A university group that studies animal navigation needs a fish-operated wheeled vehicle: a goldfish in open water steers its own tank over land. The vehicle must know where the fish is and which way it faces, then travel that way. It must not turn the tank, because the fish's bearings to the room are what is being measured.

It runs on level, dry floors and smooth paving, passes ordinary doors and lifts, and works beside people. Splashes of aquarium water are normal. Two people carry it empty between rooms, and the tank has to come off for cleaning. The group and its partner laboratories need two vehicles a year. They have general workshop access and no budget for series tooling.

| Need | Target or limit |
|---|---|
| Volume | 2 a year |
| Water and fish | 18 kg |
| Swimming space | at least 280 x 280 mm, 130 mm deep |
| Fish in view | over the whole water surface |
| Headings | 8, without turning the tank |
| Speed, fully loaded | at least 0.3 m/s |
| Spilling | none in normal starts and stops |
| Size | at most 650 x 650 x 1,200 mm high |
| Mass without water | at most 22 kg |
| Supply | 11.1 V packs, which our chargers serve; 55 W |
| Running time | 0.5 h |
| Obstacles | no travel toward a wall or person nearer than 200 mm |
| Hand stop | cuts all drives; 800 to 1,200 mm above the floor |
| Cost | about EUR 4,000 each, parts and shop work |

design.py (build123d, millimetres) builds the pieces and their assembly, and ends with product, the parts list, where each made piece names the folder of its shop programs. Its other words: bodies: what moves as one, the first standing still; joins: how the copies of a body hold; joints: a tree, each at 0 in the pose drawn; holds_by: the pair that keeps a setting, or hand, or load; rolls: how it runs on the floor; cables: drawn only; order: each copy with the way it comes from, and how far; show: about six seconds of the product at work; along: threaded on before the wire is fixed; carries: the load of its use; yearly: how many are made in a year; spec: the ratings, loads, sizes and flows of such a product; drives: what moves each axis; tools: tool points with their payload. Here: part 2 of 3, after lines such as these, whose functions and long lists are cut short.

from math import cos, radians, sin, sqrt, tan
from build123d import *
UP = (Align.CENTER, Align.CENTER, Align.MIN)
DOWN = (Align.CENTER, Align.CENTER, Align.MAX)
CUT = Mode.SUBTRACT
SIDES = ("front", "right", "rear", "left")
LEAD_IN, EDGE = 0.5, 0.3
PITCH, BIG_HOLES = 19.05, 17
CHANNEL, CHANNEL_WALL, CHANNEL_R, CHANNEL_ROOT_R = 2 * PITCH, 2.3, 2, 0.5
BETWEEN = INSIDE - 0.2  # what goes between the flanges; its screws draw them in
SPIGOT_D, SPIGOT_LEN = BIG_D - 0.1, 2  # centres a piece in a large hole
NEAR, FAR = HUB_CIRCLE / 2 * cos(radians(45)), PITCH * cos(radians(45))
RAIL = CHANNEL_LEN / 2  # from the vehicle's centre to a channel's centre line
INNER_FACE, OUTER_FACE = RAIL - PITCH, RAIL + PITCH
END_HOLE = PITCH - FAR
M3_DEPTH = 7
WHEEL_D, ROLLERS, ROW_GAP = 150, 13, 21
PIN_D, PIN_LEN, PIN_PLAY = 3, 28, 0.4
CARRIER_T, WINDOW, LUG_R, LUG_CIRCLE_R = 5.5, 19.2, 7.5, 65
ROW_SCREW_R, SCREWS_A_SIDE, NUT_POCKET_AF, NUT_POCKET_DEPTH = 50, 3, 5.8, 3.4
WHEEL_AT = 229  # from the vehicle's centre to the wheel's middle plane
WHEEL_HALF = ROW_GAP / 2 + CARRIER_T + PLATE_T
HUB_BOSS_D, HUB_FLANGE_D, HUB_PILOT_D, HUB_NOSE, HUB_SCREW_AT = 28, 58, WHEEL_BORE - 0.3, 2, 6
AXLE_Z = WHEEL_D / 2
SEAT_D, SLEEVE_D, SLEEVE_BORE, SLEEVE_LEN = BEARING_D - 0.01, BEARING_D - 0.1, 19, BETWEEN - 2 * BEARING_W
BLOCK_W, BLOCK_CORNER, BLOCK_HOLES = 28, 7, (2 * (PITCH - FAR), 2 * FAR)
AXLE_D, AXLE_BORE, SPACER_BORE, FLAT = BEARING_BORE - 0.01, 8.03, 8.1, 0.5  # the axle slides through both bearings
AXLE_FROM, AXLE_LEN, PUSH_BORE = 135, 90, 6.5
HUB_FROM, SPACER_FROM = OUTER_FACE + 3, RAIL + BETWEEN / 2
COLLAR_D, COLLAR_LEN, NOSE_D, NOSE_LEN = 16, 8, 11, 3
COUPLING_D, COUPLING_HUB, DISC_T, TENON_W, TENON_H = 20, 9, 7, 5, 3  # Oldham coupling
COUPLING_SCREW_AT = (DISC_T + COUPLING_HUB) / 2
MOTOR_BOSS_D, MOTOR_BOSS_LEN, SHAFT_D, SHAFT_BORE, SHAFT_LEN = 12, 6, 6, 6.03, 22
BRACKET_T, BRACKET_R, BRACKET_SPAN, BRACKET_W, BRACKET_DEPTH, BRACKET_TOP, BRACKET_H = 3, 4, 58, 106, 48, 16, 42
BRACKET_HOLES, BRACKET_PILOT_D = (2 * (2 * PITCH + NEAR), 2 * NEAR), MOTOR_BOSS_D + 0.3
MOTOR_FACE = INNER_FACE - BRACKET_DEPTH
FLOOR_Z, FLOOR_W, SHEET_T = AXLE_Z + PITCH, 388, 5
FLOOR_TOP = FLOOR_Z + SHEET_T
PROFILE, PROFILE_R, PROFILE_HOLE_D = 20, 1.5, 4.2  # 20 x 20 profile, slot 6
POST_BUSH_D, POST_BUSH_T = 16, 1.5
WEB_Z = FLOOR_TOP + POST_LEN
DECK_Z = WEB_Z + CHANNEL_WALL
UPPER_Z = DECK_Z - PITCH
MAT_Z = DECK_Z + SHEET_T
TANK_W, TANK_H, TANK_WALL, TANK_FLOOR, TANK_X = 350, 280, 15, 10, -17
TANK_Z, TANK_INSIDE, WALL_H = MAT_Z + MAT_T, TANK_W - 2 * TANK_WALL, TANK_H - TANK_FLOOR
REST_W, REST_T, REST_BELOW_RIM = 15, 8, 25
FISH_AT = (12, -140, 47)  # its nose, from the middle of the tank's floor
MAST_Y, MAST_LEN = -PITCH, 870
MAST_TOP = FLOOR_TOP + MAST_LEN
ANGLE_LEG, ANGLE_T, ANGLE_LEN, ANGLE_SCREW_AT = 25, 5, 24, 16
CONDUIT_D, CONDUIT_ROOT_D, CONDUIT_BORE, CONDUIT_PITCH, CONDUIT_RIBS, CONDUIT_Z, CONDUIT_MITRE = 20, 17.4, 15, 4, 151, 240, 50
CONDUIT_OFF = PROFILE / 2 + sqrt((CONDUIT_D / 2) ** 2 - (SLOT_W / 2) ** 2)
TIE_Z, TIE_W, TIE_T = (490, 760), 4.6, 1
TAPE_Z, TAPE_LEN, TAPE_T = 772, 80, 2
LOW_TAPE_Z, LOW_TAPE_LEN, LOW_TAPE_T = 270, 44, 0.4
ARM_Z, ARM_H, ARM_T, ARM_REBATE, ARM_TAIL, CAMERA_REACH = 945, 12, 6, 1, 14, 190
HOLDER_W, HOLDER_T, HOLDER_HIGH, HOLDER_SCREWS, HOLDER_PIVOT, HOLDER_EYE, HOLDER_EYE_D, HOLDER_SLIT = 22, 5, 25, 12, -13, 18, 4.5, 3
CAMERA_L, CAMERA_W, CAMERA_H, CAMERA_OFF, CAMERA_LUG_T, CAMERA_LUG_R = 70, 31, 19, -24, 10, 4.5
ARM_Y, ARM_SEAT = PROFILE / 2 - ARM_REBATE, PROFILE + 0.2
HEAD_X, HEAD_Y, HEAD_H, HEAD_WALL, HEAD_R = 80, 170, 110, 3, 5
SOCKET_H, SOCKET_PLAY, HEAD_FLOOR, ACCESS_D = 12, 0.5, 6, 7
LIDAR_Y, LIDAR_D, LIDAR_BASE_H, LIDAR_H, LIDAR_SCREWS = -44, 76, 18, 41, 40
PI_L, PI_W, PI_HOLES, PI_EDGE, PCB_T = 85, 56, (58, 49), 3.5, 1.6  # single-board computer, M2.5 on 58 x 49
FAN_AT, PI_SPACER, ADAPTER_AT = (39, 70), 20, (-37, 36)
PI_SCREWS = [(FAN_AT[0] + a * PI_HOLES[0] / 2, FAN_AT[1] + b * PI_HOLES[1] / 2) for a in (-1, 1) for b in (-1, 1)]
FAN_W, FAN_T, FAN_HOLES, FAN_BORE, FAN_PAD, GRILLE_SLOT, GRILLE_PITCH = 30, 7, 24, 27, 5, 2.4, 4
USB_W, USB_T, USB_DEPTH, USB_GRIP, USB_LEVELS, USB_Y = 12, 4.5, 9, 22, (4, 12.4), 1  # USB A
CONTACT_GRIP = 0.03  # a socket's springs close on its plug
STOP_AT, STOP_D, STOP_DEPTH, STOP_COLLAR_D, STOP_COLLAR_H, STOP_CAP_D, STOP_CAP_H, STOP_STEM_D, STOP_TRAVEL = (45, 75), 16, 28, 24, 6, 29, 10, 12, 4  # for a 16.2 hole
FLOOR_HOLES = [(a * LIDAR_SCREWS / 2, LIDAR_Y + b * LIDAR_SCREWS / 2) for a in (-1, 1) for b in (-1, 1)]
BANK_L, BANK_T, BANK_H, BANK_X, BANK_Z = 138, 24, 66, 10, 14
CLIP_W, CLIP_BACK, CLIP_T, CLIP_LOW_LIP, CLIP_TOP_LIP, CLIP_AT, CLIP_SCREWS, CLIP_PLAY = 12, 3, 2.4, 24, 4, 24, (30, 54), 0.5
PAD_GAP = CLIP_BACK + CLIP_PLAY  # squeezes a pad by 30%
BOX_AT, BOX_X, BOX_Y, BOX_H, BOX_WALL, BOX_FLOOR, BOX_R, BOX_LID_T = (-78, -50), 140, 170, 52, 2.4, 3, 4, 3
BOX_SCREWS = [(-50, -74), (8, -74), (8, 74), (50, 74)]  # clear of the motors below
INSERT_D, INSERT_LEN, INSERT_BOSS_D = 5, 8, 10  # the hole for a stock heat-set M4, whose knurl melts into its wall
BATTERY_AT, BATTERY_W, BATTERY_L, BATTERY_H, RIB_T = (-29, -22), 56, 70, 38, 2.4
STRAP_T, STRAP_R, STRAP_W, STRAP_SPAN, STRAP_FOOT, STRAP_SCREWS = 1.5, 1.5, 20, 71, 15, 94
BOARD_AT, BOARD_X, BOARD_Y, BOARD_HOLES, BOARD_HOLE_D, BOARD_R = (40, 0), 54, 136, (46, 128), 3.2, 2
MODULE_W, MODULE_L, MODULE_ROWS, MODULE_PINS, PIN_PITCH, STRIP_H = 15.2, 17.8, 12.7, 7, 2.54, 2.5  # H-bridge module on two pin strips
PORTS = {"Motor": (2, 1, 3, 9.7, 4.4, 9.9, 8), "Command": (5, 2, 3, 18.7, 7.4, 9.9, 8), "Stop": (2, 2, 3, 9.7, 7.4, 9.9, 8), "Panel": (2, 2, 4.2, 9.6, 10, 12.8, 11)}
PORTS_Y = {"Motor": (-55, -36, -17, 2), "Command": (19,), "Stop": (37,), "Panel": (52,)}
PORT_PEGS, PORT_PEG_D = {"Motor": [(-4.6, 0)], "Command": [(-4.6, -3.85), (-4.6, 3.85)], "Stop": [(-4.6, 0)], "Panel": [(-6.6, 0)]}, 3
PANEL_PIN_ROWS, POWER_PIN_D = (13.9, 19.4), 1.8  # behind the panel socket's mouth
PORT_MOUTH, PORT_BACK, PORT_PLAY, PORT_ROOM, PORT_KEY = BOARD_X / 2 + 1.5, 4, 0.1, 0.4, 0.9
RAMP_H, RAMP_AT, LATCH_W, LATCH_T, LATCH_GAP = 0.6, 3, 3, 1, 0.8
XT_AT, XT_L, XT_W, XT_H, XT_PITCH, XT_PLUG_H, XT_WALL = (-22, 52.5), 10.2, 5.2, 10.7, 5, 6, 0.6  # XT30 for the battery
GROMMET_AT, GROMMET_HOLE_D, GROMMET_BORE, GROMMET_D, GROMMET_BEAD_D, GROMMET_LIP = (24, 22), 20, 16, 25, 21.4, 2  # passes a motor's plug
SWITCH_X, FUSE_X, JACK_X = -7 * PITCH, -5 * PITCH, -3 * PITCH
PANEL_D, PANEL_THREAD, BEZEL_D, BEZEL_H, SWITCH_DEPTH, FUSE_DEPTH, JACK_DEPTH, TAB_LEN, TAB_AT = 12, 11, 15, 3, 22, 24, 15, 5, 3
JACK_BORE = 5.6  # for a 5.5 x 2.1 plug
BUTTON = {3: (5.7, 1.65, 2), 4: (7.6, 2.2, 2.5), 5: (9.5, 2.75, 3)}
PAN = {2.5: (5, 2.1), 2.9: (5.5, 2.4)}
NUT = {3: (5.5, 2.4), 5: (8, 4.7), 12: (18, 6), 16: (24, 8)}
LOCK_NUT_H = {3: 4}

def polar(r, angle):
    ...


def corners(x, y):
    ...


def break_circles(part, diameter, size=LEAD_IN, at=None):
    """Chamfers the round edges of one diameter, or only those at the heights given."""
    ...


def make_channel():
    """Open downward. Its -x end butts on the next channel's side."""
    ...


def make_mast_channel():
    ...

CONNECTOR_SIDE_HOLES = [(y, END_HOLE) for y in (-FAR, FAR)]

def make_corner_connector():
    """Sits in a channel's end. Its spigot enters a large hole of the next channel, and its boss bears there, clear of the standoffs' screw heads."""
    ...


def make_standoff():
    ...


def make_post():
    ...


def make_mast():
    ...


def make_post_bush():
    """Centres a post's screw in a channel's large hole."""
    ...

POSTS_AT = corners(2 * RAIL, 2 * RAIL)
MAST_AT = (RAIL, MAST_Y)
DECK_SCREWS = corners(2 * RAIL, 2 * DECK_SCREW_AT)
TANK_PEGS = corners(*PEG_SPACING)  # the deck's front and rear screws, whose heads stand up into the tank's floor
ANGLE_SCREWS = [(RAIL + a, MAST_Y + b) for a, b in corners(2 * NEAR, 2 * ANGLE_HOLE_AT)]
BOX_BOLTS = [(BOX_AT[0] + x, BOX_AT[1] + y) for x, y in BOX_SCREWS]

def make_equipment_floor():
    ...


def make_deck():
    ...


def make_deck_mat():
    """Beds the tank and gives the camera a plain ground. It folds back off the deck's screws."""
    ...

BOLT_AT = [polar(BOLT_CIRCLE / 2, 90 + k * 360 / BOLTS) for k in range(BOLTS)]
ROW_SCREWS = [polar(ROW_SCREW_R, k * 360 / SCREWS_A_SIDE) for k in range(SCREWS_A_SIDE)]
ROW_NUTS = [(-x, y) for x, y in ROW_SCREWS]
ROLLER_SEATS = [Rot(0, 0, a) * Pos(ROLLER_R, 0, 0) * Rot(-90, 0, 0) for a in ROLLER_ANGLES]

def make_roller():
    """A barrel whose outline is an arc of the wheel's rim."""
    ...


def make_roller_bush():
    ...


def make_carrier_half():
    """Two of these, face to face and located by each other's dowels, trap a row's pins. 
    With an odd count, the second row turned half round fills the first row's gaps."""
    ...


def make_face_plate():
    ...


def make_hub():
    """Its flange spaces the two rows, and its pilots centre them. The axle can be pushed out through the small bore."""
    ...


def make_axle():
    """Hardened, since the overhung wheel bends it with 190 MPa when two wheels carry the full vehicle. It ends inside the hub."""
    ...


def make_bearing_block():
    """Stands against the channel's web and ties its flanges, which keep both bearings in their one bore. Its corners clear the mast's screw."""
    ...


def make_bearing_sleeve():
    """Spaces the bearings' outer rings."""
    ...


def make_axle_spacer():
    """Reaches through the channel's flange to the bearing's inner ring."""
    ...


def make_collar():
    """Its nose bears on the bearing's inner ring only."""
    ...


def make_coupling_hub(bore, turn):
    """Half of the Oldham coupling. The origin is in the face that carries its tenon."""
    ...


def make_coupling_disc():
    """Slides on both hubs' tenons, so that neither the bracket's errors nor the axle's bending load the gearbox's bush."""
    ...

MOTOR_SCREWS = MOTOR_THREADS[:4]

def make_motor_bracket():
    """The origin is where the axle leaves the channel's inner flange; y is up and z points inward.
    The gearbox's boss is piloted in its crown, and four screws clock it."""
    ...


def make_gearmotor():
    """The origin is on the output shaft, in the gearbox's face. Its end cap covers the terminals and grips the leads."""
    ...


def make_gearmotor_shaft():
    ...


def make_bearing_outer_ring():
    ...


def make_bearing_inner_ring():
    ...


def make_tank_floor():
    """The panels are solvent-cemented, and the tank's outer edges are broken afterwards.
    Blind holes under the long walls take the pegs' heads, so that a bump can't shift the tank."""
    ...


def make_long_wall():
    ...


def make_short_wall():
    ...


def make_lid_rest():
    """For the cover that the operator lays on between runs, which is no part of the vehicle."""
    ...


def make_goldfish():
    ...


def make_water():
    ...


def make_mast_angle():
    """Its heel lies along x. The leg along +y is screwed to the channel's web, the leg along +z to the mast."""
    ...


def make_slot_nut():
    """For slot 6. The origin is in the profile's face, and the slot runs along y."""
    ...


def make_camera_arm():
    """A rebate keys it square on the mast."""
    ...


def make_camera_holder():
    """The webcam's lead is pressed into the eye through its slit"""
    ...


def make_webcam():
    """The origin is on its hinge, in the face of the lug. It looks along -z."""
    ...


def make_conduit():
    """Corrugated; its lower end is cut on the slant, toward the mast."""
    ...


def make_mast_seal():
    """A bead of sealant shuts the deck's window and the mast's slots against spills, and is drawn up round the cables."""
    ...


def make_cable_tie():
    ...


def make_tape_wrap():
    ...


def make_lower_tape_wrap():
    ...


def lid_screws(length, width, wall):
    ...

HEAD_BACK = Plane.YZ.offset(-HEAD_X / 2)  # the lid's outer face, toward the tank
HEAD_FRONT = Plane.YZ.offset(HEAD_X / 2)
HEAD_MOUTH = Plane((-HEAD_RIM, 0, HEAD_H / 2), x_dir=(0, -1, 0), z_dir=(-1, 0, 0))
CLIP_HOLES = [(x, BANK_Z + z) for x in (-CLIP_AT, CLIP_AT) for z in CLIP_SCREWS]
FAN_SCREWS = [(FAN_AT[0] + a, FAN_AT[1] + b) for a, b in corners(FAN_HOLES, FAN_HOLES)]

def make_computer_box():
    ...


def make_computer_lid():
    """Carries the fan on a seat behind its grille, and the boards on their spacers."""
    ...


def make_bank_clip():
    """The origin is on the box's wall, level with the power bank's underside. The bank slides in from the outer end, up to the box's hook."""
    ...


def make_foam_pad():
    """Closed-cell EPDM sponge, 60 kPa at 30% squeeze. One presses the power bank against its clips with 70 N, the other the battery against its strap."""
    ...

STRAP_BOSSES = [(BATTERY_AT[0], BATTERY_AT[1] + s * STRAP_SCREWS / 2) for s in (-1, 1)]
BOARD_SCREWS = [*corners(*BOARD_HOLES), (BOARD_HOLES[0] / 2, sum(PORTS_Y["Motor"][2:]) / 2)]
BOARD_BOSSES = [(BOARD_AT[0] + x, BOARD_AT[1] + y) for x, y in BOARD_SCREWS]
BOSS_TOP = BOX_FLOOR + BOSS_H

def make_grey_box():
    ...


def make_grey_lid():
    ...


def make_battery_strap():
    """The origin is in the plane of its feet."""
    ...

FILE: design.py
def make_driver_board():
    """Carries the stop relay, its watchdog and brake resistor, and a bridge module and a fuse behind each motor's socket."""
    with BuildPart() as part:
        with BuildSketch():
            RectangleRounded(BOARD_X, BOARD_Y, BOARD_R)
            with Locations(BOARD_SCREWS):
                Circle(BOARD_HOLE_D / 2, mode=CUT)
            with Locations([(PORT_MOUTH + a, y + b) for kind in PORTS for y in PORTS_Y[kind] for a, b in PORT_PEGS[kind]]):
                Circle(PORT_PEG_D / 2, mode=CUT)
            for pitch, rows in ((XT_PITCH, [XT_AT]), (PORTS["Panel"][2], [(PORT_MOUTH - x, *PORTS_Y["Panel"]) for x in PANEL_PIN_ROWS])):
                with Locations(rows), GridLocations(0, pitch, 1, 2):
                    Circle(POWER_PIN_D / 2, mode=CUT)
        extrude(amount=PCB_T)
    return part.part


# ---------------------------------------------------------------- bought units
def make_battery():
    with BuildPart() as part:
        with BuildSketch(Plane.XZ):
            RectangleRounded(BATTERY_W, BATTERY_H, 9, align=(Align.CENTER, Align.MIN))
        extrude(amount=BATTERY_L / 2, both=True)
        fillet(part.faces().filter_by(Axis.Y).edges(), 2)
    return part.part


def panel_unit(depth):
    """A bezel, a threaded neck, and a body with two terminals. The origin is in the panel's outer face."""
    with BuildPart() as part:
        Cylinder(BEZEL_D / 2, BEZEL_H, align=UP)
        break_circles(part, BEZEL_D, at=[BEZEL_H])
        Cylinder(PANEL_D / 2, PANEL_THREAD, align=DOWN)
        Cylinder(5, depth, align=DOWN)
        with GridLocations(2 * TAB_AT, 0, 2, 1):
            Box(0.8, 3, depth + TAB_LEN, align=DOWN)
    return part.part


def make_power_switch():
    body = panel_unit(SWITCH_DEPTH)
    with BuildPart() as part:
        add(body)
        Cylinder(4.5, BEZEL_H + 3, align=UP)
        fillet(part.edges().group_by(Axis.Z)[-1], 1)
    return part.part


def make_fuse_holder():
    body = panel_unit(FUSE_DEPTH)
    with BuildPart() as part:
        add(body)
        Cylinder(6, 10, align=UP)
    return part.part


def make_charging_socket():
    body = panel_unit(JACK_DEPTH)
    with BuildPart() as part:
        add(body)
        with Locations((0, 0, BEZEL_H)):
            Cylinder(JACK_BORE / 2, 9, align=DOWN, mode=CUT)
            Cylinder(1, 9, align=DOWN)
    return part.part


def make_socket_cap():
    with BuildPart() as part:
        Cylinder(BEZEL_D / 2, 3, align=UP)
        fillet(part.edges().group_by(Axis.Z)[-1], 1)
        Cylinder((JACK_BORE + CONTACT_GRIP) / 2, 4, align=DOWN)
        Cylinder(1.5, 4, align=DOWN, mode=CUT)
    return part.part


def make_stop_button():
    """The origin is in the panel's outer face."""
    with BuildPart() as part:
        Cylinder(STOP_COLLAR_D / 2, STOP_COLLAR_H, align=UP)
        break_circles(part, STOP_COLLAR_D, 1, [STOP_COLLAR_H])
        Cylinder(STOP_D / 2, 13, align=DOWN)
        Cylinder(STOP_D / 2 - 1, STOP_DEPTH - TAB_LEN, align=DOWN)
        with GridLocations(2 * TAB_AT, 2 * TAB_AT, 2, 2):
            Box(0.8, 2.8, STOP_DEPTH, align=DOWN)
        with Locations((0, 0, STOP_COLLAR_H)):
            Cylinder((STOP_STEM_D + 0.1) / 2, STOP_COLLAR_H + STOP_TRAVEL + 1, align=DOWN, mode=CUT)
    return part.part


def make_stop_cap():
    with BuildPart() as part:
        with Locations((0, 0, STOP_COLLAR_H + STOP_TRAVEL)):
            Cylinder(STOP_CAP_D / 2, STOP_CAP_H, align=UP)
        fillet(part.edges().group_by(Axis.Z)[-1], 5)
        Cylinder(STOP_STEM_D / 2, STOP_COLLAR_H + STOP_TRAVEL, align=UP)
    return part.part


def make_bridge_module():
    with BuildPart() as part:
        with GridLocations(MODULE_ROWS, 0, 2, 1):
            Box(MODULE_W - MODULE_ROWS, MODULE_L, STRIP_H, align=UP)
        with Locations((0, 0, STRIP_H)):
            Box(MODULE_W, MODULE_L, PCB_T, align=UP)
            Box(4.4, 5, PCB_T + 1.2, align=UP)
    return part.part


def port_nose(kind, grow):
    """The section of a plug's nose, keyed by one clipped corner."""
    columns, rows, pitch, width, height, depth, length = PORTS[kind]
    with BuildSketch(mode=Mode.PRIVATE) as nose:
        Rectangle(columns * pitch + grow, rows * pitch + grow)
        chamfer(nose.vertices().group_by(Axis.Y)[0].sort_by(Axis.X)[0], PORT_KEY)
    return Plane.YZ * Pos(0, height / 2) * nose.sketch


def make_socket(kind):
    """The origin is on the board, under its mouth, which faces +x. The plug's latch drops behind its ramp."""
    columns, rows, pitch, width, height, depth, length = PORTS[kind]
    mouth = port_nose(kind, 0)
    with BuildPart() as part:
        Box(depth, width, height, align=(Align.MAX, Align.CENTER, Align.MIN))
        extrude(mouth, depth - PORT_BACK, dir=(-1, 0, 0), mode=CUT)
        with Locations(PORT_PEGS[kind]):
            Cylinder(PORT_PEG_D / 2 - PORT_PLAY, PCB_T, align=DOWN)
        with BuildSketch(Plane.XZ):
            Polygon((-RAMP_AT, height), (-1, height), (-RAMP_AT, height + RAMP_H), align=None)
        extrude(amount=LATCH_W / 2, both=True)
    return part.part


def make_plug(kind):
    columns, rows, pitch, width, height, depth, length = PORTS[kind]
    nose, arm, catch = port_nose(kind, -PORT_PLAY), height + LATCH_GAP, -RAMP_AT - PORT_PLAY
    with BuildPart() as part:
        Box(length, columns * pitch + 1, height, align=(Align.MIN, Align.CENTER, Align.MIN))
        extrude(nose, depth - PORT_BACK, dir=(-1, 0, 0))
        with BuildSketch(Plane.XZ):
            Polygon((catch - 2, arm + LATCH_T), (catch - 2, arm), (catch - 1, height + PORT_PLAY), (catch, height + PORT_PLAY), (catch, arm), (length - 4, arm), (length - 4, height),
                    (length - 3, height), (length - 3, arm), (length, arm), (length, arm + LATCH_T), align=None)
        extrude(amount=LATCH_W / 2, both=True)
    return part.part


def xt_outline(wall):
    """Keyed by its one round end."""
    with BuildSketch(mode=Mode.PRIVATE) as shape:
        Rectangle(XT_W - 2 * wall, XT_L - 2 * wall)
        fillet(shape.vertices().group_by(Axis.Y)[0], XT_W / 2 - wall - 0.3)
    return shape.sketch


def make_battery_socket():
    outside, inside = xt_outline(0), Pos(0, 0, XT_H) * xt_outline(XT_WALL)
    with BuildPart() as part:
        extrude(outside, XT_H)
        extrude(inside, -XT_PLUG_H, mode=CUT)
    return part.part


def make_battery_plug():
    outside, nose = xt_outline(0), xt_outline(XT_WALL - CONTACT_GRIP / 2)
    with BuildPart() as part:
        extrude(outside, XT_PLUG_H)
        extrude(nose, -XT_PLUG_H)
    return part.part


def make_grommet():
    """The origin is in the floor's upper face."""
    with BuildPart() as part:
        Cylinder(GROMMET_D / 2, GROMMET_LIP, align=UP)
        break_circles(part, GROMMET_D, 1, [GROMMET_LIP])
        Cylinder(GROMMET_HOLE_D / 2, SHEET_T, align=DOWN)
        with Locations((0, 0, -SHEET_T)):
            Cone(GROMMET_HOLE_D / 2 - 0.5, GROMMET_BEAD_D / 2, GROMMET_LIP, align=DOWN)
        Hole(GROMMET_BORE / 2)
    return part.part


USB_X = PI_L - PI_EDGE - PI_HOLES[0] / 2 + 2
HEADER_Y, HEADER_L, HEADER_BASE, HEADER_PLUG_H = PI_HOLES[1] / 2, 51, 2.5, 14
POWER_PORT = (-22, -PI_W / 2 - 1, PCB_T + 1.5)


def make_computer():
    """The origin is between its four holes, on the underside."""
    with BuildPart() as part:
        with BuildSketch():
            with Locations((PI_L / 2 - PI_EDGE - PI_HOLES[0] / 2, 0)):
                RectangleRounded(PI_L, PI_W, 3)
            with Locations(corners(*PI_HOLES)):
                Circle(2.75 / 2, mode=CUT)
        extrude(amount=PCB_T)
        blocks = [(-4, 3, 14, 14, 2), (24, 7, 9, 9, 1), (-0.5, -23.5, 15, 11, 6), (POWER_PORT[0], POWER_PORT[1] + 3, 8, 6, 3), (0, HEADER_Y, HEADER_L, 5, HEADER_BASE),
                  (0, HEADER_Y, HEADER_L - 2, 3, 8.5), (USB_X - 10.5, -18, 21, 16, 13.5), (USB_X - 8.5, USB_Y, 17, 14, 16), (USB_X - 8.5, USB_Y + 18, 17, 14, 16)]
        for x, y, length, width, height in blocks:
            with Locations((x, y, PCB_T)):
                Box(length, width, height, align=UP)
        with Locations([(USB_X, USB_Y + y, PCB_T + z) for y in (0, 18) for z in USB_LEVELS]):
            Box(2 * USB_DEPTH, USB_W - CONTACT_GRIP, USB_T - CONTACT_GRIP, mode=CUT)
        with Locations(POWER_PORT):
            Box(7 - CONTACT_GRIP, 7, 1.8 - CONTACT_GRIP, mode=CUT)
    return part.part


def make_usb_plug():
    with BuildPart() as part:
        Box(USB_W + 3, USB_T + 3, USB_GRIP, align=UP)
        fillet(part.edges().filter_by(Axis.Z), 2)
        Box(USB_W, USB_T, USB_DEPTH, align=DOWN)
    return part.part


def make_power_plug():
    """Micro USB, angled; its cable leaves along +y."""
    with BuildPart() as part:
        with Locations((0, -3)):
            Box(10, 16, 6.5, align=(Align.CENTER, Align.MIN, Align.MIN))
        fillet(part.edges().filter_by(Axis.Y), 1.5)
        Box(7, 1.8, 3.5, align=DOWN)
    return part.part


def make_header_plug():
    with BuildPart() as part:
        Box(HEADER_L, 5, HEADER_PLUG_H, align=UP)
        Box(HEADER_L - 2 - CONTACT_GRIP, 3 - CONTACT_GRIP, 6, align=UP, mode=CUT)
    return part.part


def make_lidar_adapter():
    with BuildPart() as part:
        with BuildSketch():
            RectangleRounded(36, 16, 2)
            Circle(2.75 / 2, mode=CUT)
        extrude(amount=PCB_T)
        with GridLocations(26, 0, 2, 1):
            Box(8, 12, 8, align=UP)
    return part.part


def make_fan():
    with BuildPart() as part:
        with BuildSketch():
            RectangleRounded(FAN_W, FAN_W, 3)
            Circle(FAN_BORE / 2, mode=CUT)
            with PolarLocations(0, 7):
                Rectangle(FAN_BORE / 2 + 0.5, 1.5, align=(Align.MIN, Align.CENTER))
            Circle(7.5)
            with Locations(corners(FAN_HOLES, FAN_HOLES)):
                Circle(3.2 / 2, mode=CUT)
        extrude(amount=FAN_T)
    return part.part


def make_power_bank():
    with BuildPart() as part:
        Box(BANK_L, BANK_T, BANK_H, align=UP)
        fillet(part.edges(), 2)
        with Locations((BANK_L / 2, 0, BANK_H / 2)):
            Box(2 * USB_DEPTH, USB_T - CONTACT_GRIP, USB_W - CONTACT_GRIP, mode=CUT)
    return part.part


def make_lidar_base():
    with BuildPart() as part:
        Cylinder(LIDAR_D / 2, LIDAR_BASE_H, align=UP)
        fillet(part.edges().group_by(Axis.Z)[-1], 2)
        Cylinder(10, LIDAR_BASE_H + 8, align=UP)
        with Locations(corners(LIDAR_SCREWS, LIDAR_SCREWS)):
            Cylinder(3 / 2, M3_DEPTH, align=UP, mode=CUT)
    return part.part


def make_lidar_rotor():
    with BuildPart() as part:
        with Locations((0, 0, LIDAR_BASE_H + 1)):
            Cone(LIDAR_D / 2 - 2, LIDAR_D / 2 - 4, LIDAR_H - LIDAR_BASE_H - 1, align=UP)
        fillet(part.edges().group_by(Axis.Z)[-1], 5)
        Cylinder(10.03, LIDAR_BASE_H + 8, align=UP, mode=CUT)
        with Locations([Plane((x, 1 - LIDAR_D / 2, LIDAR_H - 12), z_dir=(0, 1, 0)) for x in (-12, 12)]):
            Cylinder(4.5, 9, align=UP, mode=CUT)
    return part.part


# ---------------------------------------------------------------- standard parts
def key_socket(key, top, depth):
    with Locations((0, 0, top)):
        add(Solid.extrude(Face(Wire.make_polygon([polar(key / sqrt(3), 60 * k) for k in range(6)])), (0, 0, -depth)), mode=CUT)


def make_button_screw(d, length):
    head, height, key = BUTTON[d]
    with BuildPart() as part:
        with BuildSketch(Plane.XZ):
            with BuildLine():
                Polyline((0.2 * head, height), (0, height), (0, -length), (0.38 * d, -length), (d / 2, 0.12 * d - length), (d / 2, 0), (head / 2, 0), (head / 2, 0.15 * height))
                RadiusArc((head / 2, 0.15 * height), (0.2 * head, height), -0.6 * head)
            make_face()
        revolve(axis=Axis.Z)
        key_socket(key, height, 0.6 * height)
    return part.part


def make_cap_screw(length):
    with BuildPart() as part:
        Cylinder(5.5 / 2, 3, align=UP)
        Cylinder(3 / 2, length, align=DOWN)
        key_socket(2.5, 3, 1.6)
    return part.part


def make_countersunk_screw(length):
    with BuildPart() as part:
        Cone(3 / 2, 6.72 / 2, 1.86, align=DOWN)
        Cylinder(3 / 2, length, align=DOWN)
        key_socket(2, 0, 1.3)
    return part.part


def make_pan_screw(d, length):
    head, height = PAN[d]
    with BuildPart() as part:
        Cylinder(head / 2, height, align=UP)
        fillet(part.edges().group_by(Axis.Z)[-1], height / 2)
        Cylinder(d / 2, length, align=DOWN)
        with Locations((0, 0, height)):
            Box(0.55 * head, 0.7, 1.2, align=DOWN, mode=CUT)
            Box(0.7, 0.55 * head, 1.2, align=DOWN, mode=CUT)
    return part.part


def make_set_screw(d, length):
    with BuildPart() as part:
        Cylinder(d / 2, length, align=DOWN)
        chamfer(part.edges().group_by(Axis.Z)[0], 0.12 * d)
        key_socket(d / 2, 0, 0.39 * length)
    return part.part


def make_nut(d, locking=False):
    flats, height = NUT[d]
    with BuildPart() as part:
        with BuildSketch():
            RegularPolygon(flats / 2, 6, major_radius=False)
        extrude(amount=height)
        if locking:
            Cylinder(0.47 * flats, LOCK_NUT_H[d], align=UP)
        Hole(d / 2)
    return part.part


def make_hex_spacer():
    with BuildPart() as part:
        with BuildSketch():
            RegularPolygon(5 / 2, 6, major_radius=False)
            Circle(2.5 / 2, mode=CUT)
        extrude(amount=PI_SPACER)
    return part.part


def make_insert():
    with BuildPart() as part:
        Cylinder(INSERT_D / 2, INSERT_LEN, align=DOWN)
        Hole(4 / 2)
    return part.part


def make_washer():
    with BuildPart() as part:
        Cylinder(5, 1, align=UP)
        Hole(5.3 / 2)
    return part.part


def make_roller_pin():
    with BuildPart() as part:
        Cylinder(PIN_D / 2, PIN_LEN, align=UP)
        chamfer(part.edges().filter_by(GeomType.CIRCLE), EDGE)
    return part.part


# ---------------------------------------------------------------- where the copies stand
def facing(point, z, x=None):
    return Location(Plane(point, x_dir=x, z_dir=z))


FLIP = Rot(0, 180, 0)
QUARTERS = [Rot(0, 0, 90 * k) for k in range(4)]
LOWER, UPPER = ([q * Pos(PITCH, -RAIL, z) for q in QUARTERS] for z in (AXLE_Z, UPPER_Z))
DRIVES = [q * Pos(0, 0, AXLE_Z) * Rot(90, 0, 0) for q in QUARTERS]  # y up, z outward along the axle
SHAFTS = [wheel * QUARTERS[2] for wheel in DRIVES]  # flats and set screws face down
ROWS = [wheel * Pos(0, 0, WHEEL_AT + s * ROW_GAP / 2) * Rot(0, 0, turn) for wheel in DRIVES for s, turn in ((-1, 180), (1, 0))]
HALVES = [row * turn for row in ROWS for turn in (FLIP, Pos())]
SEATS = [row * seat for row in ROWS for seat in ROLLER_SEATS]
CONNECTORS = [channel * facing((-RAIL, 0, 0), (1, 0, 0), (0, 1, 0)) for channel in LOWER + UPPER]
STANDOFFS_AT = [(RAIL - END_HOLE, -FAR), (RAIL - END_HOLE, FAR)]
BLOCKS = [drive * Pos(0, 0, RAIL) for drive in DRIVES]
BRACKETS = [drive * Pos(0, 0, INNER_FACE) * FLIP for drive in DRIVES]
BEARINGS = [block * turn * Pos(0, 0, SLEEVE_LEN / 2) for block in BLOCKS for turn in (FLIP, Pos())]
COLLAR_FROM = RAIL - BETWEEN / 2 - NOSE_LEN - COLLAR_LEN
COUPLING_AT = (AXLE_FROM + MOTOR_FACE + SHAFT_LEN) / 2
BUSHES = [*(Pos(x, y, FLOOR_Z - CHANNEL_WALL) * FLIP for x, y in [*POSTS_AT, MAST_AT]), *(Pos(x, y, DECK_Z) for x, y in POSTS_AT)]
TANK = Pos(TANK_X, 0, TANK_Z)
WALLS = [TANK * q * facing((0, -TANK_INSIDE / 2, TANK_FLOOR + WALL_H / 2), (0, -1, 0), (1, 0, 0)) for q in QUARTERS]
MAST = Pos(MAST_AT)
MAST_FACES = [MAST * facing((0, s * PROFILE / 2, z), (0, s, 0), (1, 0, 0)) for s, z in ((-1, WEB_Z - ANGLE_SCREW_AT), (1, WEB_Z - ANGLE_SCREW_AT), (1, ARM_Z))]
HOLDER = MAST * facing((-CAMERA_REACH, ARM_Y + ARM_T, ARM_Z), (0, 1, 0), (-1, 0, 0))
CAMERA = MAST * Pos(-CAMERA_REACH, ARM_Y + ARM_T, ARM_Z + HOLDER_PIVOT)
HEAD = MAST * Pos(0, 0, MAST_TOP)
BACK = HEAD * Location(HEAD_BACK)
HEAD_LID = HEAD * Location(HEAD_MOUTH)
STOP = HEAD * Location(HEAD_FRONT) * Pos(STOP_AT)
PI = BACK * Pos(*FAN_AT, HEAD_WALL + PI_SPACER) * Rot(0, 0, 180)
BANK = HEAD * Pos(BANK_X, -HEAD_Y / 2 - PAD_GAP - BANK_T / 2, BANK_Z)
BOX = Pos(*BOX_AT, FLOOR_TOP)
BOARD = BOX * Pos(*BOARD_AT, BOSS_TOP)
PANEL = {x: facing((x, OUTER_FACE, UPPER_Z), (0, 1, 0), (1, 0, 0)) for x in (SWITCH_X, FUSE_X, JACK_X)}

PLACES = {
    "Channel": LOWER + [UPPER[0], UPPER[2], UPPER[3]],
    "Mast channel": [UPPER[1]],
    "Corner connector": CONNECTORS,
    "Connector screw": [c * facing((s * PITCH, y, z), (s, 0, 0)) for c in CONNECTORS for s in (-1, 1) for y, z in CONNECTOR_SIDE_HOLES],
    "Corner screw": [c * Pos(x, y, -CHANNEL_WALL) * FLIP for c in CONNECTORS for x, y in corners(2 * NEAR, 2 * NEAR)],
    "Standoff": [c * facing((x, 0, z), (0, 1, 0)) for c in LOWER for x, z in STANDOFFS_AT],
    "Standoff screw": [c * facing((x, s * PITCH, z), (0, s, 0)) for c in LOWER for s in (-1, 1) for x, z in STANDOFFS_AT],
    "Equipment floor": [Pos(0, 0, FLOOR_Z)],
    "Post": [Pos(x, y, FLOOR_TOP) for x, y in POSTS_AT],
    "Post bush": BUSHES,
    "Post screw": [bush * Pos(0, 0, POST_BUSH_T) for bush in BUSHES],
    "Deck": [Pos(0, 0, DECK_Z)],
    "Deck screw": [Pos(x, y, MAT_Z) for x, y in DECK_SCREWS + ANGLE_SCREWS],
    "Tank peg": [Pos(x, y, MAT_Z) for x, y in TANK_PEGS],
    "Deck nut": [Pos(x, y, WEB_Z) * FLIP for x, y in DECK_SCREWS + TANK_PEGS],
    "Deck mat": [Pos(0, 0, MAT_Z)],
    "Motor bracket": BRACKETS,
    "Bracket screw": [b * Pos(x, y, BRACKET_T) for b in BRACKETS for x, y in corners(*BRACKET_HOLES)],
    "Bracket nut": [b * Pos(x, y, -CHANNEL_WALL) * FLIP for b in BRACKETS for x, y in corners(*BRACKET_HOLES)],
    "Motor screw": [b * Pos(x, y, BRACKET_DEPTH - BRACKET_T) * FLIP for b in BRACKETS for x, y in MOTOR_SCREWS],
    "Gearmotor": [drive * Pos(0, 0, MOTOR_FACE) for drive in DRIVES],
    "Gearmotor shaft": [shaft * Pos(0, 0, MOTOR_FACE) for shaft in SHAFTS],
    "Bearing block": BLOCKS,
    "Block screw": [block * turn * Pos(x, y, PITCH) for block in BLOCKS for turn in (FLIP, Pos()) for x, y in corners(*BLOCK_HOLES)],
    "Bearing sleeve": BLOCKS,
    "Bearing outer ring": BEARINGS,
    "Bearing inner ring": BEARINGS,
    "Axle": [shaft * Pos(0, 0, AXLE_FROM) for shaft in SHAFTS],
    "Collar": [shaft * Pos(0, 0, COLLAR_FROM) for shaft in SHAFTS],
    "Coupling": [shaft * Pos(0, 0, COUPLING_AT + DISC_T / 2) for shaft in SHAFTS],
    "Coupling disc": [shaft * Pos(0, 0, COUPLING_AT) for shaft in SHAFTS],
    "Coupling motor hub": [shaft * Pos(0, 0, COUPLING_AT - DISC_T / 2) * FLIP for shaft in SHAFTS],
    "Collar set screw": [shaft * facing((0, AXLE_D / 2 - FLAT + 5, COLLAR_FROM + COLLAR_LEN / 2), (0, 1, 0)) for shaft in SHAFTS],
    "Coupling set screw": [shaft * facing((0, d / 2 - FLAT + 6, COUPLING_AT + s * COUPLING_SCREW_AT), (0, 1, 0)) for shaft in SHAFTS for d, s in ((AXLE_D, 1), (SHAFT_D, -1))],
    "Axle spacer": [wheel * Pos(0, 0, SPACER_FROM) for wheel in DRIVES],

    "Hub": [shaft * Pos(0, 0, HUB_FROM) for shaft in SHAFTS],
    "Hub set screw": [shaft * facing((0, AXLE_D / 2 - FLAT + 10, HUB_FROM + HUB_SCREW_AT), (0, 1, 0)) for shaft in SHAFTS],
    "Carrier half": HALVES,
    "Row screw": [half * Pos(x, y, CARRIER_T) for half in HALVES for x, y in ROW_SCREWS],
    "Row nut": [half * Pos(x, y, CARRIER_T - NUT_POCKET_DEPTH) for half in HALVES for x, y in ROW_NUTS],
    "Roller": SEATS,
    "Roller bush": SEATS,
    "Roller pin": [seat * Pos(0, 0, -PIN_LEN / 2) for seat in SEATS],
    "Face plate": [row * turn * Pos(0, 0, CARRIER_T) for row, turn in zip(ROWS, 4 * [FLIP, Pos()])],
    "Wheel bolt": [wheel * Pos(x, y, WHEEL_AT + WHEEL_HALF) for wheel in DRIVES for x, y in BOLT_AT],
    "Wheel nut": [wheel * Pos(x, y, WHEEL_AT - WHEEL_HALF) * FLIP for wheel in DRIVES for x, y in BOLT_AT],
    "Tank floor": [TANK],
    "Long wall": WALLS[0::2],
    "Short wall": WALLS[1::2],
    "Lid rest": [TANK * q * Pos(-TANK_INSIDE / 2, -TANK_INSIDE / 2, TANK_H - REST_BELOW_RIM - REST_T) for q in QUARTERS],
    "Water": [TANK * Pos(0, 0, TANK_FLOOR)],
    "Goldfish": [TANK * Pos(0, 0, TANK_FLOOR) * Pos(FISH_AT)],
    "Mast": [MAST * Pos(0, 0, FLOOR_TOP)],
    "Mast angle": [MAST * q * Pos(0, PROFILE / 2, WEB_Z) * FLIP for q in (QUARTERS[2], QUARTERS[0])],
    "Slot nut": MAST_FACES,
    "Angle screw": [face * Pos(0, 0, ANGLE_T) for face in MAST_FACES[:2]],
    "Camera arm": [MAST * facing((0, ARM_Y, ARM_Z), (0, -1, 0), (1, 0, 0))],
    "Arm screw": [MAST_FACES[2] * Pos(0, 0, ARM_T - ARM_REBATE)],
    "Camera holder": [HOLDER],
    "Holder screw": [HOLDER * Pos(s * HOLDER_SCREWS / 2, 0, HOLDER_T) for s in (-1, 1)],
    "Webcam": [CAMERA],
    "Hinge screw": [HOLDER * Pos(0, HOLDER_PIVOT, HOLDER_T)],
    "Hinge nut": [HOLDER * Pos(0, HOLDER_PIVOT, -CAMERA_LUG_T) * FLIP],
    "Mast seal": [MAST * Pos(0, 0, TANK_Z)],
    "Conduit": [MAST * Pos(CONDUIT_OFF, 0, CONDUIT_Z)],
    "Cable tie": [MAST * Pos(0, 0, z) for z in TIE_Z],
    "Tape wrap": [MAST * Pos(0, 0, TAPE_Z)],
    "Lower tape wrap": [MAST * Pos(0, 0, LOW_TAPE_Z)],
    "Computer box": [HEAD],
    "Head washer": [HEAD * Pos(0, 0, HEAD_FLOOR)],
    "Head screw": [HEAD * Pos(0, 0, HEAD_FLOOR + 1)],
    "Stop button": [STOP],
    "Stop cap": [STOP],
    "Stop nut": [STOP * Pos(0, 0, -HEAD_WALL) * FLIP],
    "Computer lid": [HEAD],
    "Lid screw": [*(HEAD_LID * Pos(x, y, HEAD_WALL) for x, y in lid_screws(HEAD_Y, HEAD_H, HEAD_WALL)),
                  *(BOX * Pos(x, y, BOX_H + BOX_LID_T) for x, y in lid_screws(BOX_X, BOX_Y, BOX_WALL))],
    "Lidar base": [HEAD * Pos(0, LIDAR_Y, HEAD_H)],
    "Lidar rotor": [HEAD * Pos(0, LIDAR_Y, HEAD_H)],
    "Lidar screw": [HEAD * Pos(x, y, HEAD_H - HEAD_WALL) * FLIP for x, y in FLOOR_HOLES],
    "Fan": [BACK * Pos(*FAN_AT, HEAD_WALL + FAN_PAD)],
    "Fan screw": [BACK * Pos(y, z, HEAD_WALL + FAN_PAD + FAN_T) for y, z in FAN_SCREWS],
    "Computer": [PI],
    "Lidar adapter": [BACK * Pos(*ADAPTER_AT, HEAD_WALL + PI_SPACER)],
    "Hex spacer": [BACK * Pos(*p, HEAD_WALL) for p in [*PI_SCREWS, ADAPTER_AT]],
    "Spacer screw": [BACK * Pos(p) * FLIP for p in [*PI_SCREWS, ADAPTER_AT]],
    "Computer screw": [BACK * Pos(*p, HEAD_WALL + PI_SPACER + PCB_T) for p in [*PI_SCREWS, ADAPTER_AT]],
    "USB plug": [*(PI * facing((USB_X, USB_Y, PCB_T + z), (1, 0, 0), (0, 1, 0)) for z in USB_LEVELS), BANK * facing((BANK_L / 2, 0, BANK_H / 2), (1, 0, 0), (0, 0, 1))],
    "Power plug": [PI * facing(POWER_PORT, (0, -1, 0), (1, 0, 0))],
    "Header plug": [PI * Pos(0, HEADER_Y, PCB_T + HEADER_BASE)],
    "Bank clip": [HEAD * Pos(x, -HEAD_Y / 2, BANK_Z) for x in (-CLIP_AT, CLIP_AT)],
    "Clip screw": [HEAD * facing((x, -HEAD_Y / 2 - CLIP_BACK, z), (0, -1, 0)) for x, z in CLIP_HOLES],
    "Clip nut": [HEAD * facing((x, HEAD_WALL - HEAD_Y / 2, z), (0, 1, 0)) for x, z in CLIP_HOLES],
    "Foam pad": [HEAD * facing((0, -HEAD_Y / 2, BANK_Z + BANK_H / 2), (0, -1, 0), (1, 0, 0)), BOX * Pos(*BATTERY_AT, BOX_FLOOR)],
    "Power bank": [BANK],
    "Grey box": [BOX],
    "Box insert": [BOX * Pos(x, y) * FLIP for x, y in BOX_SCREWS],
    "Box screw": [Pos(x, y, FLOOR_Z) * FLIP for x, y in BOX_BOLTS],
    "Grey lid": [BOX * Pos(0, 0, BOX_H)],
    "Battery": [BOX * Pos(*BATTERY_AT, BOX_FLOOR + PAD_GAP)],
    "Battery strap": [BOX * Pos(*BATTERY_AT, BOSS_TOP) * QUARTERS[1]],
    "Driver board": [BOARD],
    "Bridge module": [BOARD * Pos(0, y, PCB_T) for y in PORTS_Y["Motor"]],
    **{f"{kind} {half}": [BOARD * Pos(PORT_MOUTH, y, PCB_T) for y in PORTS_Y[kind]] for kind in PORTS for half in ("socket", "plug")},
    "Battery socket": [BOARD * Pos(*XT_AT, PCB_T)],
    "Battery plug": [BOARD * Pos(*XT_AT, PCB_T + XT_H)],
    "Boss screw": [*(BOX * Pos(x, y, BOSS_TOP + PCB_T) for x, y in BOARD_BOSSES), *(BOX * Pos(x, y, BOSS_TOP + STRAP_T) for x, y in STRAP_BOSSES)],
    "Power switch": [PANEL[SWITCH_X]],
    "Fuse holder": [PANEL[FUSE_X]],
    "Charging socket": [PANEL[JACK_X]],
    "Socket cap": [PANEL[JACK_X] * Pos(0, 0, BEZEL_H)],
    "Panel nut": [place * Pos(0, 0, -CHANNEL_WALL) * FLIP for place in PANEL.values()],
    "Floor grommet": [Pos(*GROMMET_AT, FLOOR_TOP)],
}


def placed(name, shape):
    return [place * shape for place in PLACES[name]]


if __name__ == "__main__":
    assembly = Compound(children=[
        *placed("Channel", make_channel()),  # Channel
        *placed("Mast channel", make_mast_channel()),  # Mast channel
        *placed("Corner connector", make_corner_connector()),  # Corner connector
        *placed("Connector screw", make_button_screw(3, 8)),  # Connector screw
        *placed("Corner screw", make_button_screw(3, 8)),  # Corner screw
        *placed("Standoff", make_standoff()),  # Standoff
        *placed("Standoff screw", make_button_screw(3, 8)),  # Standoff screw
        *placed("Equipment floor", make_equipment_floor()),  # Equipment floor
        *placed("Post", make_post()),  # Post
        *placed("Post bush", make_post_bush()),  # Post bush
        *placed("Post screw", make_button_screw(5, 16)),  # Post screw
        *placed("Deck", make_deck()),  # Deck
        *placed("Deck screw", make_countersunk_screw(12)),  # Deck screw
        *placed("Tank peg", make_cap_screw(12)),  # Tank peg
        *placed("Deck nut", make_nut(3, locking=True)),  # Deck nut
        *placed("Deck mat", make_deck_mat()),  # Deck mat
        *placed("Motor bracket", make_motor_bracket()),  # Motor bracket
        *placed("Bracket screw", make_button_screw(3, 10)),  # Bracket screw
        *placed("Bracket nut", make_nut(3, locking=True)),  # Bracket nut
        *placed("Motor screw", make_button_screw(3, 6)),  # Motor screw
        *placed("Gearmotor", make_gearmotor()),  # Gearmotor
        *placed("Gearmotor shaft", make_gearmotor_shaft()),  # Gearmotor shaft
        *placed("Bearing block", make_bearing_block()),  # Bearing block
        *placed("Block screw", make_button_screw(3, 8)),  # Block screw
        *placed("Bearing sleeve", make_bearing_sleeve()),  # Bearing sleeve
        *placed("Bearing outer ring", make_bearing_outer_ring()),  # Bearing outer ring
        *placed("Bearing inner ring", make_bearing_inner_ring()),  # Bearing inner ring
        *placed("Axle", make_axle()),  # Axle
        *placed("Collar", make_collar()),  # Collar
        *placed("Coupling", make_coupling_hub(AXLE_BORE, 0)),  # Coupling
        *placed("Coupling disc", make_coupling_disc()),  # Coupling disc
        *placed("Coupling motor hub", make_coupling_hub(SHAFT_BORE, 90)),  # Coupling motor hub
        *placed("Collar set screw", make_set_screw(4, 5)),  # Collar set screw
        *placed("Coupling set screw", make_set_screw(5, 6)),  # Coupling set screw
        *placed("Axle spacer", make_axle_spacer()),  # Axle spacer
        *placed("Hub", make_hub()),  # Hub
        *placed("Hub set screw", make_set_screw(5, 10)),  # Hub set screw
        *placed("Carrier half", make_carrier_half()),  # Carrier half
        *placed("Row screw", make_countersunk_screw(10)),  # Row screw
        *placed("Row nut", make_nut(3)),  # Row nut
        *placed("Roller", make_roller()),  # Roller
        *placed("Roller bush", make_roller_bush()),  # Roller bush
        *placed("Roller pin", make_roller_pin()),  # Roller pin
        *placed("Face plate", make_face_plate()),  # Face plate
        *placed("Wheel bolt", make_button_screw(5, 40)),  # Wheel bolt
        *placed("Wheel nut", make_nut(5)),  # Wheel nut
        *placed("Tank floor", make_tank_floor()),  # Tank floor
        *placed("Long wall", make_long_wall()),  # Long wall
        *placed("Short wall", make_short_wall()),  # Short wall
        *placed("Lid rest", make_lid_rest()),  # Lid rest
        *placed("Water", make_water()),  # Water
        *placed("Goldfish", make_goldfish()),  # Goldfish
        *placed("Mast", make_mast()),  # Mast
        *placed("Mast angle", make_mast_angle()),  # Mast angle
        *placed("Slot nut", make_slot_nut()),  # Slot nut
        *placed("Angle screw", make_button_screw(4, 10)),  # Angle screw
        *placed("Camera arm", make_camera_arm()),  # Camera arm
        *placed("Arm screw", make_button_screw(4, 10)),  # Arm screw
        *placed("Camera holder", make_camera_holder()),  # Camera holder
        *placed("Holder screw", make_button_screw(3, 10)),  # Holder screw
        *placed("Webcam", make_webcam()),  # Webcam
        *placed("Hinge screw", make_button_screw(3, 20)),  # Hinge screw
        *placed("Hinge nut", make_nut(3, locking=True)),  # Hinge nut
        *placed("Mast seal", make_mast_seal()),  # Mast seal
        *placed("Conduit", make_conduit()),  # Conduit
        *placed("Cable tie", make_cable_tie()),  # Cable tie
        *placed("Tape wrap", make_tape_wrap()),  # Tape wrap
        *placed("Lower tape wrap", make_lower_tape_wrap()),  # Lower tape wrap
        *placed("Computer box", make_computer_box()),  # Computer box
        *placed("Head washer", make_washer()),  # Head washer
        *placed("Head screw", make_button_screw(5, 20)),  # Head screw
        *placed("Stop button", make_stop_button()),  # Stop button
        *placed("Stop cap", make_stop_cap()),  # Stop cap
        *placed("Stop nut", make_nut(16)),  # Stop nut
        *placed("Computer lid", make_computer_lid()),  # Computer lid
        *placed("Lid screw", make_pan_screw(2.9, 9.5)),  # Lid screw
        *placed("Lidar base", make_lidar_base()),  # Lidar base
        *placed("Lidar rotor", make_lidar_rotor()),  # Lidar rotor
        *placed("Lidar screw", make_button_screw(3, 8)),  # Lidar screw
        *placed("Fan", make_fan()),  # Fan
        *placed("Fan screw", make_pan_screw(2.9, 13)),  # Fan screw
        *placed("Computer", make_computer()),  # Computer
        *placed("Lidar adapter", make_lidar_adapter()),  # Lidar adapter
        *placed("Hex spacer", make_hex_spacer()),  # Hex spacer
        *placed("Spacer screw", make_pan_screw(2.5, 8)),  # Spacer screw
        *placed("Computer screw", make_pan_screw(2.5, 8)),  # Computer screw
        *placed("USB plug", make_usb_plug()),  # USB plug
        *placed("Power plug", make_power_plug()),  # Power plug
        *placed("Header plug", make_header_plug()),  # Header plug
        *placed("Bank clip", make_bank_clip()),  # Bank clip
        *placed("Clip screw", make_countersunk_screw(10)),  # Clip screw
        *placed("Clip nut", make_nut(3, locking=True)),  # Clip nut
        *placed("Foam pad", make_foam_pad()),  # Foam pad
        *placed("Power bank", make_power_bank()),  # Power bank
        *placed("Grey box", make_grey_box()),  # Grey box
        *placed("Box insert", make_insert()),  # Box insert
        *placed("Box screw", make_button_screw(4, 12)),  # Box screw
        *placed("Grey lid", make_grey_lid()),  # Grey lid
        *placed("Battery", make_battery()),  # Battery
        *placed("Battery strap", make_battery_strap()),  # Battery strap
        *placed("Driver board", make_driver_board()),  # Driver board
        *placed("Bridge module", make_bridge_module()),  # Bridge module
        *placed("Motor socket", make_socket("Motor")),  # Motor socket
        *placed("Motor plug", make_plug("Motor")),  # Motor plug
        *placed("Command socket", make_socket("Command")),  # Command socket
        *placed("Command plug", make_plug("Command")),  # Command plug
        *placed("Stop socket", make_socket("Stop")),  # Stop socket
        *placed("Stop plug", make_plug("Stop")),  # Stop plug
        *placed("Panel socket", make_socket("Panel")),  # Panel socket
        *placed("Panel plug", make_plug("Panel")),  # Panel plug
        *placed("Battery socket", make_battery_socket()),  # Battery socket
        *placed("Battery plug", make_battery_plug()),  # Battery plug
        *placed("Boss screw", make_pan_screw(2.9, 9.5)),  # Boss screw
        *placed("Power switch", make_power_switch()),  # Power switch
        *placed("Fuse holder", make_fuse_holder()),  # Fuse holder
        *placed("Charging socket", make_charging_socket()),  # Charging socket
        *placed("Socket cap", make_socket_cap()),  # Socket cap
        *placed("Panel nut", make_nut(12)),  # Panel nut
        *placed("Floor grommet", make_grommet()),  # Floor grommet
    ])


# ---------------------------------------------------------------- what moves
def copies(name, part=0, of=1):
    """The names of a piece's copies, or of one of several equal shares of them."""
    count = len(PLACES[name]) // of
    return [f"{name}-{k + 1}" for k in range(part * count, (part + 1) * count)]


def place_of(copy):
    name, number = copy.rsplit("-", 1)
    return PLACES[name][int(number) - 1]


def point(place, at=(0, 0, 0)):
    return [round(v, 3) for v in (place * Pos(at)).position]


def way(place, along=(0, 0, 1)):
    return [round(v, 6) for v in (place * Pos(along)).position - place.position]


AXLES = copies("Axle")
COUPLING_PARTS = ["Coupling", "Coupling disc", "Coupling motor hub"]
TURNING = ["Hub", "Hub set screw", "Carrier half", "Row screw", "Row nut", "Roller pin", "Face plate", "Wheel bolt", "Wheel nut",
           "Axle spacer", "Collar", *COUPLING_PARTS, "Collar set screw", "Coupling set screw", "Bearing inner ring", "Gearmotor shaft"]
ROLLER_JOINTS = [(f"{side} roller {k + 1}", f"{side} wheel", roller, bush) for n, side in enumerate(SIDES)
                 for k, (roller, bush) in enumerate(zip(copies("Roller", n, 4), copies("Roller bush", n, 4)))]
WHEEL_RPM, LIDAR_HZ = 50, 10
TRIP = 400


# ---------------------------------------------------------------- order of assembly
def put(names, *moves):
    """Steps that bring copies in. The moves lead outward from a copy's place, in its own coordinates; copies that come the same way share a step."""
    steps = {}
    for copy in names:
        path = tuple(tuple(way(place_of(copy), move)) if isinstance(move, tuple) else tuple(move) for move in moves)
        steps.setdefault(path, []).append(copy)
    return [{"put": names, "path": [list(move) for move in path]} if path else {"put": names} for path, names in steps.items()]


def out(travel):
    return 0, 0, travel


def group(name, steps, *path):
    return [{"group": name, "steps": steps}, {"put": ["@" + name], **({"path": list(path)} if path else {})}]


FROM_BELOW = [0, 0, -50]  # a list is a move in the vehicle's coordinates


def rail_steps(n):
    channel = ["Channel-1", "Channel-2", "Channel-3", "Channel-4", "Channel-5", "Mast channel-1", "Channel-6", "Channel-7"][n]
    steps = put([channel]) + put(copies("Corner connector", n, 8), out(-20)) + put(copies("Connector screw", n, 8), out(15))
    if n < 4:
        mine = lambda name: copies(name, n, 4)
        block = put(mine("Bearing block")) + put(mine("Bearing sleeve"), out(30))
        for outer, inner in zip(mine("Bearing outer ring"), mine("Bearing inner ring")):
            block += put([outer, inner], out(10))
        steps += group(f"{SIDES[n]} bearings", block, FROM_BELOW) + put(mine("Block screw"), out(15))
        steps += put(mine("Standoff")[1:], FROM_BELOW) + put(mine("Standoff")[:1], FROM_BELOW) + put(mine("Standoff screw"), out(15))
    return steps


def tier_steps(first):
    """Two pairs of channels, each an L, are pushed together."""
    corner = lambda n: put(copies("Corner screw", n, 8), out(12), FROM_BELOW)
    pair = lambda n: (group(f"rail {n + 1}", rail_steps(n)) + group(f"rail {n + 2}", rail_steps(n + 1), way(CONNECTORS[n + 1], out(20))) + corner(n + 1))
    return group(f"pair {first + 1}", pair(first)) + group(f"pair {first + 3}", pair(first + 2), [-20, 0, 0], [0, 0, 50]) + corner(first) + corner(first + 2)


def drive_steps(n):
    mine = lambda name: copies(name, n, 4)
    motor = put(mine("Motor bracket")) + put(mine("Gearmotor") + mine("Gearmotor shaft"), out(-30)) + put(mine("Motor screw"), out(50))
    coupling = [{"put": [copy for name in COUPLING_PARTS for copy in mine(name)], "path": [way(DRIVES[n], out(-15)), FROM_BELOW]}]
    return (put([AXLES[n]], out(70)) + put(mine("Axle spacer"), out(90)) + put(mine("Collar"), out(-25), FROM_BELOW) + coupling
            + group(f"{SIDES[n]} motor", motor, way(DRIVES[n], out(-13)), [0, 0, -60]) + put(mine("Bracket screw"), out(15)) + put(mine("Bracket nut"), out(10), FROM_BELOW)
            + put(mine("Collar set screw") + mine("Coupling set screw"), out(15)))


def row_steps(n):
    lower, upper = copies("Carrier half", n, 8)
    steps, rollers = put([lower]), []
    for roller, bush, pin in zip(*(copies(name, n, 8) for name in ("Roller", "Roller bush", "Roller pin"))):
        steps.append({"group": roller.lower(), "steps": put([bush]) + put([roller], out(25)) + put([pin], out(30))})
        rollers.append("@" + roller.lower())
    steps.append({"put": rollers, "path": [way(ROWS[n], out(25))]})
    return steps + put([upper], out(25)) + put(copies("Row nut", n, 8), out(10)) + put(copies("Row screw", n, 8), out(15))


def wheel_steps(n):
    mine = lambda name: copies(name, n, 4)
    steps = put(mine("Hub"))
    for row, side in ((2 * n, -1), (2 * n + 1, 1)):
        steps += group(f"row {row + 1}", row_steps(row), way(DRIVES[n], out(side * 45)))
    steps += put(mine("Face plate"), out(30)) + put(mine("Wheel bolt"), out(45)) + put(mine("Wheel nut"), out(25))
    return group(f"{SIDES[n]} omni wheel", steps, way(DRIVES[n], out(90))) + put(mine("Hub set screw"), out(75))


SOCKETS, PLUGS = ([copy for kind in PORTS for copy in copies(f"{kind} {half}")] for half in ("socket", "plug"))
ON_BOARD = [*copies("Bridge module"), *SOCKETS, "Battery socket-1"]


def grey_box_steps():
    """It is finished on the bench, and plugged in through the gap between the tiers before the wheels go on."""
    board = put(["Driver board-1"]) + put(ON_BOARD, out(15))
    box = (put(["Grey box-1"]) + put(copies("Box insert"), out(15)) + put(["Foam pad-2"], out(60)) + put(["Battery-1"], out(65)) + put(["Battery strap-1"], out(60))
           + group("driver", board, [-3, 0, 0], [0, 0, 60]) + put(copies("Boss screw"), out(65)) + put(["Battery plug-1"], out(45))
           + put(["Grey lid-1"], out(20)) + put(copies("Lid screw", 1, 2), out(15)))
    return group("supply box", box, [-240, 0, 0]) + put(copies("Box screw"), out(55)) + put(PLUGS, (20, 0, 0), [0, -220, 0])


def mast_steps():
    mast = put(["Mast-1"]) + put(copies("Slot nut")[:2], [0, 0, -100]) + put(copies("Mast angle"), (0, 20, 0)) + put(copies("Angle screw"), out(30))
    upper = (tier_steps(4) + put(["Deck-1"], out(20)) + put(copies("Deck screw")[:4] + copies("Tank peg"), out(20)) + put(copies("Deck nut"), out(45))
             + put(["Power switch-1", "Fuse holder-1", "Charging socket-1"], out(35)) + put(copies("Panel nut"), out(27), FROM_BELOW) + put(["Socket cap-1"], out(15)))
    over_mast, bushes = [0, 0, MAST_LEN], copies("Post bush")
    return (put(copies("Post"), out(20)) + group("mast", mast, [0, 0, 20]) + put(bushes[:4], out(45)) + put(bushes[4:5], out(SPIGOT_LEN + 0.2), [0, -5, 0], out(45))
            + put(copies("Post screw")[:5], out(60)) + group("upper tier", upper, over_mast) + put(bushes[5:], out(15)) + put(copies("Post screw")[5:], out(25))
            + put(copies("Deck screw")[4:], out(20)) + put(["Deck mat-1"], over_mast))


def head_steps():
    arm = (put(["Camera arm-1"]) + put(["Camera holder-1"], out(15)) + put(copies("Holder screw"), out(15)) + put(["Webcam-1"], out(-20))
           + put(["Hinge screw-1"], out(25)) + put(["Hinge nut-1"], out(15)))
    box = (put(["Computer box-1"]) + put(copies("Bank clip"), (0, -15, 0)) + put(copies("Clip screw"), out(43)) + put(copies("Clip nut"), out(10), [-70, 0, 0])
           + put(["Foam pad-1"], out(25)) + put(["Stop button-1", "Stop cap-1"], out(35)) + put(["Stop nut-1"], out(80)))
    computer = put(["Computer-1"]) + put(["Power plug-1"], out(15)) + put(["Header plug-1"], out(15)) + put(copies("USB plug")[:2], out(15))
    cover = (put(["Computer lid-1"]) + put(["Fan-1"], out(20)) + put(copies("Fan screw"), out(20)) + put(copies("Hex spacer"), out(20)) + put(copies("Spacer screw"), out(15))
             + group("computer", computer, [20, 0, 0]) + put(["Lidar adapter-1"], out(30)) + put(copies("Computer screw"), out(30)))
    return (put(["Slot nut-3"], [0, 0, 40]) + group("camera", arm, [0, 20, 0]) + put(["Arm screw-1"], out(20))
            + group("head", box, [0, 0, 25]) + put(["Head washer-1"], out(10), [-50, 0, 0]) + put(["Head screw-1"], out(30), [-50, 0, 0])
            + put(["Lidar base-1", "Lidar rotor-1"], out(20)) + put(copies("Lidar screw"), out(20), [-70, 0, 0])
            + group("head cover", cover, [-70, 0, 0]) + put(copies("Lid screw", 0, 2), out(15)) + put(["Power bank-1"], (110, 0, 0)) + put(["USB plug-3"], out(15))
            + put(["Conduit-1"], (25, 0, 0)) + [{"put": copies("Cable tie"), "in_place": "tied"}, {"put": ["Tape wrap-1", "Lower tape wrap-1"], "in_place": "wound"},
                                                {"put": ["Mast seal-1"], "in_place": "poured"}])


def tank_steps():
    tank = put(["Tank floor-1"]) + put(copies("Long wall"), (0, 20, 0)) + put(copies("Short wall"), out(25)) + put(copies("Lid rest"), out(40))
    return group("tank", tank, [0, 0, 10], [-TANK_W, 0, 0]) + put(["Goldfish-1"], out(TANK_H)) + [{"put": ["Water-1"], "in_place": "poured"}]


# ---------------------------------------------------------------- cables
def cable(d, finish, bends, radius=None):
    """A cable through the corners of its way, each rounded as far as its straights allow, or to the radius."""
    bends = [Vector(*p) for p in bends]
    ways = [(b - a).normalized() for a, b in zip(bends, bends[1:])]
    through = [(bends[0], ways[0])]
    for k in range(1, len(bends) - 1):
        before, after = (bends[k] - bends[k - 1]).length / (1 + (k > 1)), (bends[k + 1] - bends[k]).length / (1 + (k < len(bends) - 2))
        reach = min(before, after, (radius or 4 * d) * tan(radians(ways[k - 1].get_angle(ways[k])) / 2))
        through += [(bends[k] - ways[k - 1] * reach, ways[k - 1]), (bends[k] + ways[k] * reach, ways[k])]
    through.append((bends[-1], ways[-1]))
    kept = [through[0], *(b for a, b in zip(through, through[1:]) if (b[0] - a[0]).length > 0.01)]
    return {"d": d, "finish": finish, "through": [["chassis", [round(v, 2) for v in p], [round(v, 4) for v in w]] for p, w in kept]}


def within(place, *points):
    return [point(place, p) for p in points]


RED, BLACK, VIOLET = "#7a1620 plastic", "black plastic", "#564e68 plastic"
# the loose loops that each motor's leads make in the bay
LOOPS = [[(44, -102, 132), (70, -84, 106), (112, -70, 112), (128, -30, 142), (70, -8, 152)], [(36, -86, 135), (66, -90, 164), (60, -104, 118), (92, -74, 128), (84, -30, 160)],
         [(56, -66, 135), (88, -54, 108), (136, -44, 116), (112, 12, 152), (62, 24, 140)], [(34, -50, 135), (60, -38, 156), (74, 10, 116), (100, 26, 112), (70, 44, 146)]]
COIL_Z, COIL_R, COIL_TURNS, COIL_PITCH = TAPE_Z + TAPE_LEN + 14, (30.5, 35.5), 6, 8


def plug_tail(kind, n=0, column=0, row=0, run=14):
    """Where a lead leaves a plug, and a point further out."""
    columns, rows, pitch, width, height, depth, length = PORTS[kind]
    return within(PLACES[f"{kind} plug"][n], *((length + x, column * pitch / 2, (height + row * pitch) / 2) for x in (0, run)))
